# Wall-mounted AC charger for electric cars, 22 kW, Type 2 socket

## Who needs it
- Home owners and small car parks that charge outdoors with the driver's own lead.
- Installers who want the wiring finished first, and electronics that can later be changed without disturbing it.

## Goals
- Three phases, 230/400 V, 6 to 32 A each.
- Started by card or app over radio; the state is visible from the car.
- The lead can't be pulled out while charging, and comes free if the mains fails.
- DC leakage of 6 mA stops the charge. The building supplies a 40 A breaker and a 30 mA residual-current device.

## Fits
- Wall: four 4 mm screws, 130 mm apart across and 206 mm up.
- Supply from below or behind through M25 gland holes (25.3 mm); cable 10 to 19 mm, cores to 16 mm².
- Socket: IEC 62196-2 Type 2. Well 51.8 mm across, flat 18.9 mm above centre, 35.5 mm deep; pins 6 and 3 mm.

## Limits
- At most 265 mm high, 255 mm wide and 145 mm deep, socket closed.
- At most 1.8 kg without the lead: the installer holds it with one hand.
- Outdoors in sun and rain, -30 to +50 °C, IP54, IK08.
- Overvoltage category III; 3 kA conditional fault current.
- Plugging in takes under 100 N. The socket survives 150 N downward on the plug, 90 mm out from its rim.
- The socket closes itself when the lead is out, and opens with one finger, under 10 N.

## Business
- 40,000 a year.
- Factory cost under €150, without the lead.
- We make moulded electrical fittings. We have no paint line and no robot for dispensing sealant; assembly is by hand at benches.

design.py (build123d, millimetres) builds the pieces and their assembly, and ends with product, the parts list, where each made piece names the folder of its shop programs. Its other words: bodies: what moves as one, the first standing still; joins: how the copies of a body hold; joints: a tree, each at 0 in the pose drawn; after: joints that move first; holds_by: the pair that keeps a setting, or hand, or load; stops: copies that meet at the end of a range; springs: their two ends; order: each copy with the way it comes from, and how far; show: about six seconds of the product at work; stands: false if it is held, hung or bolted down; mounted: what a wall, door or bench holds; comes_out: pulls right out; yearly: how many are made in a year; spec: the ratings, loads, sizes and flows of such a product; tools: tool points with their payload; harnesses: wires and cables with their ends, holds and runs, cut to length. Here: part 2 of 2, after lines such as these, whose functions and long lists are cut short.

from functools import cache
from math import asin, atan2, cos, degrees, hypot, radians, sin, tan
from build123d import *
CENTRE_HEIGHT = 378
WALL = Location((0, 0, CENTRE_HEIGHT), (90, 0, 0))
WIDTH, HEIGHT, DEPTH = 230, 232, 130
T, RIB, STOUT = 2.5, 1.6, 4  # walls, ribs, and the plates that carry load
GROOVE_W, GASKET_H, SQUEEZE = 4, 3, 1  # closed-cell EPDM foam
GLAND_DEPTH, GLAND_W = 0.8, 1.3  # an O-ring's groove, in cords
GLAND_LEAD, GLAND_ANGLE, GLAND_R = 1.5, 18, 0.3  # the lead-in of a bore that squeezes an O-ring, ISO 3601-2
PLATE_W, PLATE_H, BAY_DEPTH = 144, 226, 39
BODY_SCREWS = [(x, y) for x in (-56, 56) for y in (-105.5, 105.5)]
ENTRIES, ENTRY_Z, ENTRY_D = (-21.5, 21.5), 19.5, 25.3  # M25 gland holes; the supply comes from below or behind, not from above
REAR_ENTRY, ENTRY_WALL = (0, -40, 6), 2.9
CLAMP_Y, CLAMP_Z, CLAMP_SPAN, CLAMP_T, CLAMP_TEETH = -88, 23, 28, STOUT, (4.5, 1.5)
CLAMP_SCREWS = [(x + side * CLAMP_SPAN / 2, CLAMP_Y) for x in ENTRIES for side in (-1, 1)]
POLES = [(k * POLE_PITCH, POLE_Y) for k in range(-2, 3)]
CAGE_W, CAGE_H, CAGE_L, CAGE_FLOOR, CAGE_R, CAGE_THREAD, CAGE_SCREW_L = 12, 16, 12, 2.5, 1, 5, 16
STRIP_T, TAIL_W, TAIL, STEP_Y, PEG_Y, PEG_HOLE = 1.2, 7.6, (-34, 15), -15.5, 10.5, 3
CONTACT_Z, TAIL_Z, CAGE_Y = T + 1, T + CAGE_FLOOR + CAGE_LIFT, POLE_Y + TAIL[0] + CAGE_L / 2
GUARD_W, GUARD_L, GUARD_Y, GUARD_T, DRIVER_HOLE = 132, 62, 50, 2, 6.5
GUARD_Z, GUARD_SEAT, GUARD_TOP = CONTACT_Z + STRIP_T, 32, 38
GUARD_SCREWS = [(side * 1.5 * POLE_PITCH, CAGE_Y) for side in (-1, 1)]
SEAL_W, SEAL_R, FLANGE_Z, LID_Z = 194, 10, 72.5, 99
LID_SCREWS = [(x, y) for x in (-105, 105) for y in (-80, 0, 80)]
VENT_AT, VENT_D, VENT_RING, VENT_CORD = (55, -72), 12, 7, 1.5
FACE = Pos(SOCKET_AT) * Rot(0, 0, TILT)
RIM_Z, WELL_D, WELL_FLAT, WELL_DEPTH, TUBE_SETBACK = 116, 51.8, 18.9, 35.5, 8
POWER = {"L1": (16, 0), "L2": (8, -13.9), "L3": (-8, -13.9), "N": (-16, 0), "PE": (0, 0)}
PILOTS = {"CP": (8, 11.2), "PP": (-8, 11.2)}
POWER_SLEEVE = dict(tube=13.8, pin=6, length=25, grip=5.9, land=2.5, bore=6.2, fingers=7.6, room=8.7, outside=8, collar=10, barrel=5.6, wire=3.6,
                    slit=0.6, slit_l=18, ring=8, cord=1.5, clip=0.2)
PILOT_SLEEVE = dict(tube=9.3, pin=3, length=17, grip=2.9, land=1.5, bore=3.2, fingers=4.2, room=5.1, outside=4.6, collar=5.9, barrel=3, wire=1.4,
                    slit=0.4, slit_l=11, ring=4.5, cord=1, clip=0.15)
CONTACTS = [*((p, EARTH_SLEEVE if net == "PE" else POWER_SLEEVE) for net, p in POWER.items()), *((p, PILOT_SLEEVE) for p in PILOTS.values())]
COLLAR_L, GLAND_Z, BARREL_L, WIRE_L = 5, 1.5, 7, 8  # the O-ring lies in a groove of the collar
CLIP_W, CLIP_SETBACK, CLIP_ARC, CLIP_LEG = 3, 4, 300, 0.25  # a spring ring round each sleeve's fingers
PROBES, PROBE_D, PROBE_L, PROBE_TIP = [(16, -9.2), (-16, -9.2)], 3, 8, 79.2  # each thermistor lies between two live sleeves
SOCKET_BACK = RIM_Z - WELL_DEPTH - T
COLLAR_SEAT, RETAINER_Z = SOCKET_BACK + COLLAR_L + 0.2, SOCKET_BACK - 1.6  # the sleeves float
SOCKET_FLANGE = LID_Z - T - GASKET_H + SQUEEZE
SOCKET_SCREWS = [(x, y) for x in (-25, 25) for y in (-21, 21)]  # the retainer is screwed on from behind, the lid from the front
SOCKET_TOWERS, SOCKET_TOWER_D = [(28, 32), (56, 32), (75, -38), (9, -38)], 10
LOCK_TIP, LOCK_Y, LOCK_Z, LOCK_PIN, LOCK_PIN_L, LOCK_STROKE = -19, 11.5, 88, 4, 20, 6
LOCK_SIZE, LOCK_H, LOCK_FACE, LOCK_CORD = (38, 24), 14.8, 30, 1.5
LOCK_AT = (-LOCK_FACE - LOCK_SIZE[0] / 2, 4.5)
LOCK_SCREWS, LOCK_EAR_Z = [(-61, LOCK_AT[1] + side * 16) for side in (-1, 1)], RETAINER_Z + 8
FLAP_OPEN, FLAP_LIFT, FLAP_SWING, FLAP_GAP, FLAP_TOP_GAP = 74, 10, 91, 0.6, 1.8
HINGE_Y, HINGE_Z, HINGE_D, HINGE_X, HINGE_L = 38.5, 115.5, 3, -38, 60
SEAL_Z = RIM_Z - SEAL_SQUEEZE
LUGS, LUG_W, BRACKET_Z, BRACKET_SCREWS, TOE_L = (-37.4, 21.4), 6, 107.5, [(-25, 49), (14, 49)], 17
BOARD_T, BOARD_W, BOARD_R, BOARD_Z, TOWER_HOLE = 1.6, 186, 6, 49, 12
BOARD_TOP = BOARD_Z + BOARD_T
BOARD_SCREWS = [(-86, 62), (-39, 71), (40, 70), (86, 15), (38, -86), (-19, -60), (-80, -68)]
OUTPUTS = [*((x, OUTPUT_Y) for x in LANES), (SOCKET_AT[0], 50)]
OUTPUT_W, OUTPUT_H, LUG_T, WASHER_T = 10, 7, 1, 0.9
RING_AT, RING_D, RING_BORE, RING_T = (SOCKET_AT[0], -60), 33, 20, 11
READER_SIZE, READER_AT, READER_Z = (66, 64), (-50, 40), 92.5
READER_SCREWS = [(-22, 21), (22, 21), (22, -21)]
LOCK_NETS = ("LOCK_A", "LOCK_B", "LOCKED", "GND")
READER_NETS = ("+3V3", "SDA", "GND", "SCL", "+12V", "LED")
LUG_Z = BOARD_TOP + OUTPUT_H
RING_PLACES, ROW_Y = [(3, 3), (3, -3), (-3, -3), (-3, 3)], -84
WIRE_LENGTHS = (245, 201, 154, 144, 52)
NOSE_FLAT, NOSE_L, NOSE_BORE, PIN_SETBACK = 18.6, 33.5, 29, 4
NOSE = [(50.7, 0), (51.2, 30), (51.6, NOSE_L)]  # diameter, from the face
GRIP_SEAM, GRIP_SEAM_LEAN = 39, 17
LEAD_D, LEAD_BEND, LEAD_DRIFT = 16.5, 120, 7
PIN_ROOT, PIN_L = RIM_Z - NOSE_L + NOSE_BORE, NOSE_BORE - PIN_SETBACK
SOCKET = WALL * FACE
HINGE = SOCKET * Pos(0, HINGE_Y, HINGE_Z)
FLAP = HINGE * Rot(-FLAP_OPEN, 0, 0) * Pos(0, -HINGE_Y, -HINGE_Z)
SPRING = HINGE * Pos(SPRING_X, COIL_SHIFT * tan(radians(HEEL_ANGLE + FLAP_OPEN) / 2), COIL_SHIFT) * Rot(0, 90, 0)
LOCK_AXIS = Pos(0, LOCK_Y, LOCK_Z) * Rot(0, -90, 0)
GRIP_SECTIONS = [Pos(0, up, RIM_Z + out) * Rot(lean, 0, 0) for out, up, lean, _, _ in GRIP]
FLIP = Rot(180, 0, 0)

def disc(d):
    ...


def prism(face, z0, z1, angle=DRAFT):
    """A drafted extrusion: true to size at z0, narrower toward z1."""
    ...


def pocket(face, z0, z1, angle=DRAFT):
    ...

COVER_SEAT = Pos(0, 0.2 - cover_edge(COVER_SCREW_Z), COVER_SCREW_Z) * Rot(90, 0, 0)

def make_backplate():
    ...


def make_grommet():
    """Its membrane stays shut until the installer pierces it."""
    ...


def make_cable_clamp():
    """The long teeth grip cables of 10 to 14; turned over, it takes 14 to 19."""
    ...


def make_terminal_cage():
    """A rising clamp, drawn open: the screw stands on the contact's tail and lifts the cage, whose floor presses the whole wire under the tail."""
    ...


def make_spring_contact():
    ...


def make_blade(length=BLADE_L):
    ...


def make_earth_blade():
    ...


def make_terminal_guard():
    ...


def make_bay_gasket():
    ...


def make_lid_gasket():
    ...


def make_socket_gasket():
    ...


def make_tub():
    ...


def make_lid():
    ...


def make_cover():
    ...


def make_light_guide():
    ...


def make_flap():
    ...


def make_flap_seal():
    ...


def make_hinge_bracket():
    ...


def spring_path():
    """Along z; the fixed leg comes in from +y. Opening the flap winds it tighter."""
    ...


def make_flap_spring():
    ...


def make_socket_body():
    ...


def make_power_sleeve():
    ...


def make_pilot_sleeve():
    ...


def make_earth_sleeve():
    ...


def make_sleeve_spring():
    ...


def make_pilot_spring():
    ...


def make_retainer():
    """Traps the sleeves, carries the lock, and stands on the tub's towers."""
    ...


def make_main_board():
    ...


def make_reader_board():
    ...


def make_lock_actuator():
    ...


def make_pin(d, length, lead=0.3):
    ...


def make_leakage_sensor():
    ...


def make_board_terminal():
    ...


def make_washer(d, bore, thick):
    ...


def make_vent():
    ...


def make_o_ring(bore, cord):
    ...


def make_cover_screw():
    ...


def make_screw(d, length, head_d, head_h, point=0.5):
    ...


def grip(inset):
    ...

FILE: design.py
def make_plug():
    face = RIM_Z - NOSE_L
    seam = Pos(0, 0, RIM_Z + GRIP_SEAM) * Rot(GRIP_SEAM_LEAN, 0, 0) * prism(disc(80), 0, 0.6, 0) - grip(0.5)
    with BuildPart() as plug:
        with BuildSketch(Plane.XZ):
            Polygon((0, face), *((d / 2, face + z) for d, z in NOSE), (0, RIM_Z), align=None)
        revolve()
        split(bisect_by=Plane.XZ.offset(-NOSE_FLAT))
        add(grip(0) - seam)
        for place, sleeve in CONTACTS:
            with Locations(place):
                pocket(disc(sleeve["tube"] + 0.7), face, face + NOSE_BORE, 0)
        with Locations((LOCK_TIP - 3.5, LOCK_Y, LOCK_Z)):  # lock recess
            Box(8, LOCK_PIN + 1, LOCK_PIN + 0.6, mode=Mode.SUBTRACT)
    return plug.part


def make_lead_cable():
    start = Plane(FACE * GRIP_SECTIONS[-1])
    across = start.z_dir.cross(Vector(0, -1, 0)).normalized()
    with BuildPart() as cable:
        with BuildSketch(start):
            Circle(LEAD_D / 2)
        revolve(axis=Axis(start.origin + across.cross(start.z_dir) * LEAD_BEND, across), revolution_arc=start.z_dir.get_angle(Vector(0, -1, 0)))
        hanging = cable.faces().filter_by(GeomType.PLANE).sort_by(Axis.Y)[0]
        add(Solid.extrude(hanging, (0, -CENTRE_HEIGHT - hanging.center().Y, -LEAD_DRIFT)))
    return cable.part


def at(x, y, z, frame=WALL):
    """A point of the housing or of the socket, in the room."""
    return [round(v, 3) for v in (frame * Pos(x, y, z)).position]


def tilted(x, y, z):
    """A direction of the socket, in the room."""
    return [round(v, 6) for v in (SOCKET * Pos(x, y, z)).position - SOCKET.position]


def copies(name, first, last):
    return [f"{name}-{k}" for k in range(first, last + 1)]


if __name__ == "__main__":
    screw, small_screw, long_screw = make_screw(3.5, 13, 6.6, 2.9, 2.8), make_screw(2.9, 9.5, 5.5, 2.4, 2.3), make_screw(3.5, 19, 6.6, 2.9, 2.8)
    assembly = Compound(children=[
        WALL * make_backplate(),  # Backplate-1
        *[WALL * Pos(x, -PLATE_H / 2, ENTRY_Z) * Rot(-90, 0, 0) * make_grommet() for x in ENTRIES],  # Grommet
        WALL * Pos(REAR_ENTRY) * make_grommet(),  # Grommet-3
        *[WALL * Pos(x, CLAMP_Y, CLAMP_Z) * make_cable_clamp() for x in ENTRIES],  # Cable clamp
        *[WALL * Pos(*p, CLAMP_Z + CLAMP_T) * long_screw for p in CLAMP_SCREWS],  # Clamp screw
        *[WALL * Pos(*p, CONTACT_Z) * make_spring_contact() for p in POLES],  # Spring contact
        *[WALL * Pos(x, CAGE_Y, T + CAGE_H / 2) * make_terminal_cage() for x, _ in POLES],  # Terminal cage
        *[WALL * Pos(x, CAGE_Y, TAIL_Z + STRIP_T + CAGE_SCREW_L) * make_screw(CAGE_THREAD, CAGE_SCREW_L, 9.5, 3.7) for x, _ in POLES],  # Terminal screw
        WALL * make_terminal_guard(),  # Terminal guard-1
        *[WALL * Pos(*p, GUARD_SEAT + GUARD_T) * screw for p in GUARD_SCREWS],  # Guard screw
        WALL * Pos(0, 0, BAY_DEPTH - SQUEEZE) * make_bay_gasket(),  # Bay gasket-1
        WALL * make_tub(),  # Tub-1
        *[WALL * Pos(*p, BAY_DEPTH + T) * screw for p in BODY_SCREWS],  # Body screw
        WALL * Pos(0, 0, BOARD_Z) * make_main_board(),  # Main board-1
        *[WALL * Pos(*p, BOARD_TOP) * small_screw for p in BOARD_SCREWS],  # Board screw
        *[WALL * Pos(*p, BOARD_Z) * Plane.YZ.location * make_blade() for p in POLES[:4]],  # Contact blade
        WALL * Pos(*POLES[4], BOARD_Z) * Plane.YZ.location * make_earth_blade(),  # Earth contact blade-1
        *[WALL * Pos(*p, BOARD_TOP) * make_board_terminal() for p in OUTPUTS],  # Board terminal
        *[WALL * Pos(*p, LUG_Z + LUG_T) * make_washer(7.6, 4.1, WASHER_T) for p in OUTPUTS],  # Spring washer
        *[WALL * Pos(*p, LUG_Z + LUG_T + WASHER_T) * make_screw(4, 8, 8, 3.1) for p in OUTPUTS],  # Lug screw
        WALL * Pos(*RING_AT, BOARD_TOP) * make_leakage_sensor(),  # Leakage sensor-1
        SOCKET * make_socket_body(),  # Socket body-1
        *[SOCKET * Pos(*POWER[net], SOCKET_BACK) * make_power_sleeve() for net in ("L1", "L2", "L3", "N")],  # Power sleeve
        SOCKET * Pos(*POWER["PE"], SOCKET_BACK) * make_earth_sleeve(),  # Earth sleeve-1
        *[SOCKET * Pos(*p, SOCKET_BACK) * make_pilot_sleeve() for p in PILOTS.values()],  # Pilot sleeve
        *[SOCKET * Pos(*p, SOCKET_BACK + s["length"] - CLIP_SETBACK) * make_sleeve_spring() for p, s in CONTACTS[:5]],  # Sleeve spring
        *[SOCKET * Pos(*p, SOCKET_BACK + s["length"] - CLIP_SETBACK) * make_pilot_spring() for p, s in CONTACTS[5:]],  # Pilot spring
        *[SOCKET * Pos(*p, SOCKET_BACK + GLAND_Z + GLAND_W * s["cord"] / 2) * make_o_ring(s["ring"], s["cord"]) for p, s in CONTACTS[:5]],  # Sleeve O-ring
        *[SOCKET * Pos(*p, SOCKET_BACK + GLAND_Z + GLAND_W * s["cord"] / 2) * make_o_ring(s["ring"], s["cord"]) for p, s in CONTACTS[5:]],  # Pilot O-ring
        SOCKET * make_retainer(),  # Retainer-1
        *[SOCKET * Pos(*p, RETAINER_Z - STOUT) * FLIP * screw for p in SOCKET_SCREWS],  # Socket screw
        *[WALL * Pos(*p, RETAINER_Z) * screw for p in SOCKET_TOWERS],  # Retainer screw
        *[SOCKET * Pos(*p, PROBE_TIP) * FLIP * make_pin(PROBE_D, PROBE_L) for p in PROBES],  # Thermistor
        SOCKET * make_lock_actuator(),  # Lock actuator-1
        SOCKET * LOCK_AXIS * Pos(0, 0, -LOCK_TIP) * make_pin(LOCK_PIN, LOCK_PIN_L, 0.8),  # Lock pin-1
        SOCKET * LOCK_AXIS * Pos(0, 0, LOCK_FACE - GLAND_LEAD - GLAND_W * LOCK_CORD / 2) * make_o_ring(LOCK_PIN, LOCK_CORD),  # Lock O-ring-1
        *[SOCKET * Pos(*p, LOCK_EAR_Z + T) * small_screw for p in LOCK_SCREWS],  # Actuator screw
        SOCKET * Pos(0, 0, SOCKET_FLANGE) * make_socket_gasket(),  # Socket gasket-1
        WALL * Pos(0, 0, FLANGE_Z - GASKET_H) * make_lid_gasket(),  # Lid gasket-1
        WALL * make_lid(),  # Lid-1
        *[WALL * Pos(*p, FLANGE_Z + T) * screw for p in LID_SCREWS],  # Lid screw
        *[SOCKET * Pos(*p, LID_Z) * small_screw for p in SOCKET_SCREWS],  # Flange screw
        WALL * Pos(*VENT_AT, LID_Z) * make_vent(),  # Vent-1
        WALL * Pos(*VENT_AT, LID_Z + GLAND_DEPTH * VENT_CORD / 2) * make_o_ring(VENT_RING, VENT_CORD),  # Vent O-ring-1
        WALL * Pos(*READER_AT, READER_Z) * make_reader_board(),  # Reader board-1
        *[WALL * Pos(*READER_AT, READER_Z) * Pos(p) * FLIP * small_screw for p in READER_SCREWS],  # Reader screw
        WALL * make_cover(),  # Cover-1
        WALL * COVER_SEAT * make_cover_screw(),  # Cover screw-1
        WALL * make_light_guide(),  # Light guide-1
        SOCKET * make_hinge_bracket(),  # Hinge bracket-1
        *[SOCKET * Pos(*p, BRACKET_Z - STOUT) * FLIP * make_screw(2.9, 13, 5.5, 2.4, 2.3) for p in BRACKET_SCREWS],  # Bracket screw
        HINGE * Pos(HINGE_X, 0) * Rot(0, 90, 0) * make_pin(HINGE_D, HINGE_L),  # Hinge pin-1
        SPRING * make_flap_spring(),  # Flap spring-1
        FLAP * make_flap(),  # Flap-1
        FLAP * Pos(0, 0, SEAL_Z) * make_flap_seal(),  # Flap seal-1
        SOCKET * make_plug(),  # Plug-1
        WALL * make_lead_cable(),  # Lead cable-1
        *[SOCKET * Pos(*p, PIN_ROOT) * FLIP * make_pin(POWER_SLEEVE["pin"], PIN_L, 1) for p in POWER.values()],  # Plug pin
        *[SOCKET * Pos(*p, PIN_ROOT) * FLIP * make_pin(PILOT_SLEEVE["pin"], PIN_L, 0.6) for p in PILOTS.values()],  # Plug pilot pin
    ])

FRONT, BACK, BELOW = [0, -1, 0], [0, 1, 0], [0, 0, -1]
LEFTWARD = tilted(-1, 0, 0)
GREY, BLACK = "#bcbcbc plastic", "#262626 plastic"
MADE = {
    "Backplate": ("PC V0", BLACK), "Grommet": ("TPE", "#3a3a3a rubber"), "Cable clamp": ("PA6-GF30 V0", BLACK), "Spring contact": ("copper CuCr1Zr", "silver"),
    "Terminal cage": ("brass CW617N", "nickel"), "Terminal guard": ("PA6-GF30 V0", "grey plastic"), "Bay gasket": ("foam", "black rubber"), "Tub": ("PC V0", BLACK),
    "Main board": ("FR4", "green"), "Contact blade": ("copper ETP", "silver"), "Earth contact blade": ("copper ETP", "silver"), "Socket body": ("PA6-GF30 V0", BLACK),
    "Power sleeve": ("copper CuCr1Zr", "silver"), "Pilot sleeve": ("copper CuCr1Zr", "silver"), "Earth sleeve": ("copper CuCr1Zr", "silver"),
    "Sleeve spring": ("stainless spring steel 301", "stainless steel"), "Pilot spring": ("stainless spring steel 301", "stainless steel"),
    "Retainer": ("PA6-GF30 V0", BLACK), "Socket gasket": ("foam", "grey rubber"), "Lid gasket": ("foam", "grey rubber"), "Lid": ("PC V0", "clear"),
    "Reader board": ("FR4", "green"), "Cover": ("PC V0", GREY), "Light guide": ("PC", "clear #30d5d0 plastic"), "Hinge bracket": ("PA6-GF30 V0", GREY),
    "Flap spring": ("stainless spring steel 301", "stainless steel"), "Flap": ("PBT-GF30 V0", GREY), "Flap seal": ("foam", "grey rubber")}
SCREWS = {
    "TAPPING 3.5x13": ("Guard", "Body", "Socket", "Retainer", "Lid"), "TAPPING 2.9x9.5": ("Board", "Actuator", "Reader", "Flange"),
    "TAPPING 2.9x13": ("Bracket",), "TAPPING 3.5x19": ("Clamp",), "ISO7045 M5x16": ("Terminal",), "ISO7045 M4x8": ("Lug",)}
O_RINGS = {"Vent": (VENT_RING, VENT_CORD), "Lock": (LOCK_PIN, LOCK_CORD), **{use: (s["ring"], s["cord"]) for use, s in (("Sleeve", POWER_SLEEVE), ("Pilot", PILOT_SLEEVE))}}
LOCK = "Type 2 socket lock actuator 12 V 3 W, self-locking gear motor with sealed pin and end switch"
LEAD = "Type 2 charging lead 32 A 480 V, three-phase"

pieces = {
    **{name: {"folder": name.lower().replace(" ", "_"), "material": material, "finish": finish} for name, (material, finish) in MADE.items()},
    **{f"{use} screw": {"bought": size, "finish": "stainless steel"} for size, uses in SCREWS.items() for use in uses},
    "Cover screw": {"bought": "countersunk screw for plastics 3.5 x 13", "material": "stainless steel", "finish": "stainless steel", "grams": 0.8,
                    "threads": [{"male": True, "d": 3.5, "pitch": -1.3, "from": [0, 0, -2], "to": [0, 0, -13]}]},
    **{f"{use} O-ring": {"bought": f"ORING {bore}x{cord}", "material": "silicone", "finish": "grey rubber"} for use, (bore, cord) in O_RINGS.items()},
    "Hinge pin": {"bought": "hardened dowel pin 3 x 60", "material": "stainless steel 420", "finish": "stainless steel", "grams": 3.3},
    "Thermistor": {"bought": "NTC probe 10k, ceramic case 3 x 8, 4 kV, 200 C, with leads", "material": "ceramic", "finish": "white plastic", "grams": 0.3},
    "Spring washer": {"bought": "spring lock washer M4, DIN 127 B, 4.1 x 7.6 x 0.9", "material": "zinc steel", "finish": "zinc steel", "grams": 0.19},
    "Board terminal": {"bought": "solder-in screw terminal M4 50 A", "material": "brass", "finish": "tin", "grams": 5,
                       "threads": [{"male": False, "d": 4, "pitch": 0.7, "from": [0, 0, OUTPUT_H], "to": [0, 0, 0]}]},
    "Leakage sensor": {"bought": "residual current sensor 6 mA DC, 12 V, aperture 20", "material": "PA6", "finish": BLACK, "grams": 28},
    "Vent": {"bought": "snap-in membrane vent, 6 mm hole, IP67", "material": "PA6", "finish": BLACK, "grams": 0.5},
    "Lock actuator": {"bought": LOCK, "material": "PA6-GF30", "finish": BLACK, "grams": 35},
    "Lock pin": {"bought": LOCK, "material": "stainless steel", "finish": "stainless steel", "grams": 1.5},
    "Plug": {"bought": LEAD, "prop": True, "material": "PA6", "finish": BLACK, "grams": 260},
    "Lead cable": {"bought": LEAD, "prop": True, "material": "TPU", "finish": "#141414 rubber", "grams": 170},
    "Plug pin": {"bought": LEAD, "prop": True, "material": "brass", "finish": "silver", "grams": 6},
    "Plug pilot pin": {"bought": LEAD, "prop": True, "material": "brass", "finish": "silver", "grams": 1}}
for name in ("Sleeve spring", "Pilot spring"):
    pieces[name]["flexible"] = True

SLEEVES = [*copies("Power sleeve", 1, 4), "Earth sleeve-1", *copies("Pilot sleeve", 1, 2)]
CLIPS, RINGS = ([*copies(f"Sleeve {kind}", 1, 5), *copies(f"Pilot {kind}", 1, 2)] for kind in ("spring", "O-ring"))
POWER_COLOURS = {"L1": "brown", "L2": "black", "L3": "grey", "N": "blue", "PE": "green-yellow"}


def crimp(k):
    """A sleeve is its wire's crimp contact."""
    return {"on": "Socket body-1", "drawn": SLEEVES[k], "by": "crimp contact", "at": at(*CONTACTS[k][0], SOCKET_BACK - BARREL_L, SOCKET), "out": BACK}


def power_wire(k, net):
    """From a sleeve to its terminal on the board; the four live wires pass through the leakage sensor."""
    (x, y, _), (end_x, end_y) = (FACE * Pos(POWER[net])).position, OUTPUTS[k]
    way = [at(x, y + 4, 61), at(x, y + 14, 57), at(x, y + 30, 58)]
    if net != "PE":
        dx, dz = RING_PLACES[k]
        ring_x, ring_z, row_y = RING_AT[0] + dx, BOARD_TOP + RING_D / 2 + dz, ROW_Y - dx
        way = [at(x, y - 4, 61), at(x, y - 14, 57), at(ring_x, RING_AT[1] + RING_T / 2, ring_z), at(ring_x, RING_AT[1] - RING_T / 2, ring_z),
               at(ring_x - 6, row_y + 5, ring_z), at(RING_AT[0] - 20, row_y, ring_z), at(end_x + 22, row_y, ring_z), at(end_x + 6, row_y + 7, ring_z), at(end_x, row_y + 24, 64)]
    return {"name": f"{net} wire", "after": "@socket", "runs": [{"via": ["sleeve", WIRE_LENGTHS[k], *way, "lug"], "dressed": True}],
            "ends": {"sleeve": crimp(k),
                     "lug": {"on": f"Board terminal-{k + 1}", "by": "ring M4", "at": at(end_x, end_y, LUG_Z), "out": BELOW, "row": FRONT, "fitted_in_place": True}},
            "wires": [[net, "lug.1", "sleeve.1", f"6 mm2 {POWER_COLOURS[net]} PTFE 600 V", 0 if net == "PE" else 32]]}


def probe_lead(k, length, *way):
    return {"name": f"Thermistor lead {k}", "after": "@socket", "runs": [["probe", length, *way, "board"]],
            "ends": {"board": {"board": "Main board-1", "ref": f"J{14 + k}"},
                     "probe": {"on": f"Thermistor-{k}", "by": "lead", "at": at(*PROBES[k - 1], PROBE_TIP - PROBE_L, SOCKET), "out": BACK, "row": BELOW, "pitch": 1.2}},
            "wires": [[net, f"board.{pin}", f"probe.{pin}", "AWG26 white PTFE 600 V", 0.001] for pin, net in enumerate((f"T_SOCKET{k}", "GND"), 1)]}


# Wires are crimped into their sleeves on the bench, and get lugs and housing once they are through the retainer
harnesses = [
    *[power_wire(k, net) for k, net in enumerate(POWER)],
    probe_lead(1, 42, at(66, -13, 64), at(80, -15, 67)), probe_lead(2, 48, at(25, -25, 64), at(19, -43, 67)),
    {"name": "Pilots", "after": "@contact 7",
     "ends": {"board": {"board": "Main board-1", "ref": "J11", "fitted_in_place": True, "after": "@socket"},
              **{net: crimp(k) for k, net in enumerate(PILOTS, len(POWER))}},
     "holds": {"fork": {"at": at(62, 18, 63), "along": [1, 0, 0]}},
     "runs": [["PP", 43, at(34, 11, 63), at(46, 18, 63), "fork"], ["CP", 26, at(50, 13, 63), "fork"], ["fork", 52, at(78, 13, 70), at(86, 2, 70), "board"]],
     "wires": [["CP", "board.1", "CP.1", "AWG22 white 600 V", 0.02], ["PP", "board.2", "PP.1", "AWG22 violet 600 V", 0.01]]},
    {"name": "Lock", "after": "@socket",
     "ends": {"board": {"board": "Main board-1", "ref": "J12"},
              "lock": {"on": "Lock actuator-1", "by": "lead", "at": at(-48, LOCK_AT[1] - LOCK_SIZE[1] / 2, 85, SOCKET), "out": tilted(0, -1, 0), "row": tilted(1, 0, 0), "pitch": 1.6}},
     "runs": [{"via": ["lock", 70, at(3, -42, 86), at(10, -58, 80), "board"], "cover": "sleeve"}],
     "wires": [[net, f"board.{k}", f"lock.{k}", f"AWG24 {colour}", 0.3] for k, (net, colour) in enumerate(zip(LOCK_NETS, ("red", "blue", "yellow", "black")), 1)]},
    {"name": "Reader", "after": "Lug screw-5",
     "ends": {"main": {"board": "Main board-1", "ref": "J13"}, "reader": {"board": "Reader board-1", "ref": "J1"}},
     "runs": [{"via": ["main", 130, at(-48, -56, 82), at(-68, -40, 88), at(-66, -18, 93), "reader"], "cover": "sleeve"}],
     "wires": [[net, f"main.{k}", f"reader.{k}", f"AWG26 {colour}", 0.1]
               for k, (net, colour) in enumerate(zip(READER_NETS, ("red", "white", "black", "yellow", "orange", "green")), 1)]}]


def put(names, way=FRONT, travel=60, **more):
    return {"put": [names] if isinstance(names, str) else names, "from": way, "travel": travel, **more}


def group(name, first, *steps):
    return {"group": name, "steps": [{"put": [first]}, *steps]}


order = [
    {"put": ["Backplate-1"]}, put(copies("Grommet", 1, 2), BELOW), put("Grommet-3", BACK),
    *[step for k in range(1, 6) for step in (
        group(f"pole {k}", f"Spring contact-{k}", put(f"Terminal cage-{k}", BELOW), put(f"Terminal screw-{k}")), put(f"@pole {k}"))],
    put("Terminal guard-1"), put(copies("Guard screw", 1, 2)), put(copies("Cable clamp", 1, 2)), put(copies("Clamp screw", 1, 4)),
    group("body", "Tub-1", put("Bay gasket-1", BACK),
          group("board", "Main board-1", put([*copies("Contact blade", 1, 4), "Earth contact blade-1"], BACK), put([*copies("Board terminal", 1, 5), "Leakage sensor-1"])),
          put("@board"), put(copies("Board screw", 1, 7)),
          group("socket", "Socket body-1",
                *[step for k, (sleeve, ring, clip) in enumerate(zip(SLEEVES, RINGS, CLIPS), 1)
                  for step in (group(f"contact {k}", sleeve, put(ring), put(clip)), put(f"@contact {k}", BACK))],
                put("Retainer-1", BACK), put(copies("Socket screw", 1, 4), BACK), put(copies("Thermistor", 1, 2), BACK), put("Lock O-ring-1", LEFTWARD),
                put(["Lock actuator-1", "Lock pin-1"], LEFTWARD), put(copies("Actuator screw", 1, 2)), put("Socket gasket-1")),
          put("@socket"), put(copies("Retainer screw", 1, 4)), put(copies("Spring washer", 1, 5)), put(copies("Lug screw", 1, 5)),
          group("lid", "Lid-1", group("vent", "Vent-1", put("Vent O-ring-1", BACK)), put("@vent"), put("Lid gasket-1", BACK), put("Reader board-1", BACK), put(copies("Reader screw", 1, 3), BACK)),
          put("@lid"), put(copies("Flange screw", 1, 4)), put(copies("Lid screw", 1, 6))),
    put("@body"), put(copies("Body screw", 1, 4)),
    group("cover", "Cover-1",
          group("flap", "Flap-1", put("Flap seal-1", list(-Plane(FLAP).z_dir))),
          {"put": ["@flap"], "path": [tilted(0, -1.2, 1.2), tilted(0, -9.5, 0), tilted(0, -1.8, 1.5), tilted(0, 0, 60)]},
          {"put": ["Flap spring-1"], "path": [tilted(0, 3.5, -1.7), tilted(-17, 0, 0), tilted(0, 0, -80)]},
          {"put": ["Hinge pin-1"], "path": [tilted(-HINGE_L, 0, 0), tilted(0, 0, -80)]},  # slid in by hand; the bracket then winds the spring
          put("Hinge bracket-1", BACK, 80), put(copies("Bracket screw", 1, 2), BACK, 80), put("Light guide-1", BACK, 80)),
    {"put": ["@cover"], "turn": {"at": at(0, HEIGHT / 2, FLANGE_Z), "axis": [-1, 0, 0], "angle": 4.5}, "path": [[0, 0, 2.8], [0, -80, 0]]},
    put("Cover screw-1", BELOW),
    group("lead", "Plug-1", put("Lead cable-1"), put([*copies("Plug pin", 1, 5), *copies("Plug pilot pin", 1, 2)], BACK)),
    put("@lead", travel=160, aside={"Lock pin-1": tilted(-LOCK_STROKE, 0, 0)})]  # a hand also lifts the flap by FLAP_LIFT

product = {
    "name": "Wall-mounted AC EV charger, 22 kW, Type 2 socket",
    "yearly": 40000,
    "pieces": pieces,
    "bodies": {"housing": ["Backplate-1"], "flap": ["Flap-1", "Flap seal-1"], "lock pin": ["Lock pin-1"],
               "plug": ["Plug-1", "Lead cable-1", *copies("Plug pin", 1, 5), *copies("Plug pilot pin", 1, 2)]},
    "joins": [*[[name, "Backplate-1", "snap"] for name in (*copies("Grommet", 1, 3), "Tub-1")],
              *[[name, "Main board-1", "solder"] for name in (*copies("Contact blade", 1, 4), "Earth contact blade-1", *copies("Board terminal", 1, 5), "Leakage sensor-1")],
              ["Vent-1", "Lid-1", "snap"], *[[name, "Socket body-1", "glue"] for name in copies("Thermistor", 1, 2)],  # heat-conducting epoxy
              ["Light guide-1", "Cover-1", "weld"],  # ultrasonic; drawn as welded, without the ridge that melts
              ["Flap seal-1", "Flap-1", "glue"], ["Bay gasket-1", "Tub-1", "glue"], ["Lid gasket-1", "Lid-1", "glue"], ["Socket gasket-1", "Socket body-1", "glue"]],  # self-adhesive foam
    "joints": [
        {"name": "lock", "type": "slide", "on": "housing", "moves": "lock pin", "at": at(LOCK_TIP, LOCK_Y, LOCK_Z, SOCKET), "axis": LEFTWARD,
         "range": [0, LOCK_STROKE], "holds_by": ["Lock actuator-1", "Lock pin-1"]},
        {"name": "plug", "type": "slide", "on": "housing", "moves": "plug", "at": at(0, 0, RIM_Z, SOCKET), "axis": FRONT,
         "range": [0, 160], "comes_out": True, "after": {"lock": LOCK_STROKE, "flap": FLAP_LIFT}},
        {"name": "flap", "type": "hinge", "on": "housing", "moves": "flap", "at": at(0, 0, 0, HINGE), "axis": LEFTWARD,
         "range": [-FLAP_OPEN, FLAP_SWING - FLAP_OPEN], "after": {"plug": 160}}],
    "stops": [{"joint": "flap", "at": -FLAP_OPEN, "between": ["Flap seal-1", "Socket body-1"]},
              {"joint": "flap", "at": FLAP_SWING - FLAP_OPEN, "between": ["Flap-1", "Cover-1"]},
              {"joint": "plug", "at": 0, "between": ["Plug-1", "Socket body-1"]},
              {"joint": "lock", "at": LOCK_STROKE, "between": ["Lock pin-1", "Lock actuator-1"]}],
    "springs": [{"copy": "Flap spring-1", "from": ["housing", list((SPRING * spring_path()) @ 0)], "to": ["flap", list((SPRING * spring_path()) @ 1)]}],
    "harnesses": harnesses,
    "order": order,
    "show": [{"move": {"lock": LOCK_STROKE, "flap": FLAP_LIFT}, "seconds": 0.4}, {"move": {"plug": 160}, "seconds": 1}, {"move": {"flap": -FLAP_OPEN}, "seconds": 1},
             {"move": {"flap": FLAP_LIFT}, "seconds": 1}, {"move": {"plug": 0}, "seconds": 1}, {"move": {"lock": 0, "flap": 0}, "seconds": 0.4}, {"light": True, "seconds": 1.5}],
    "stands": False,
    "mounted": ["Backplate-1"],  # the installer's wall screws and supply cable are left out
    "spec": {"mates": [["Socket body-1", "type 2 female", at(0, 0, RIM_Z - TUBE_SETBACK, SOCKET), FRONT], ["Plug-1", "type 2 male", at(0, 0, RIM_Z - NOSE_L, SOCKET), BACK],
                       *[["Backplate-1", "gland hole M25", at(x, -PLATE_H / 2, ENTRY_Z), BELOW] for x in ENTRIES], ["Backplate-1", "gland hole M25", at(*REAR_ENTRY), BACK]],
             "swap": {"pull": FRONT, "grip": "Plug-1", "release": "lock", "live": False, "tools": False},
             "volts": 400, "amps": 32, "hz": 50, "ka": 3, "bil_kv": 4, "watts_lost": 17, "cooling": "AN", "ip": "IP54", "use": "outdoor", "celsius": [-30, 50],
             "grams": 1800,
             "loads": [{"on": "Socket body-1", "newtons": 100, "way": BACK, "at": at(0, WELL_FLAT + T / 2, RIM_Z, SOCKET)},
                       {"on": "Plug-1", "newtons": 150, "way": BELOW, "at": at(0, 0, 0, SOCKET * GRIP_SECTIONS[6])}]}}
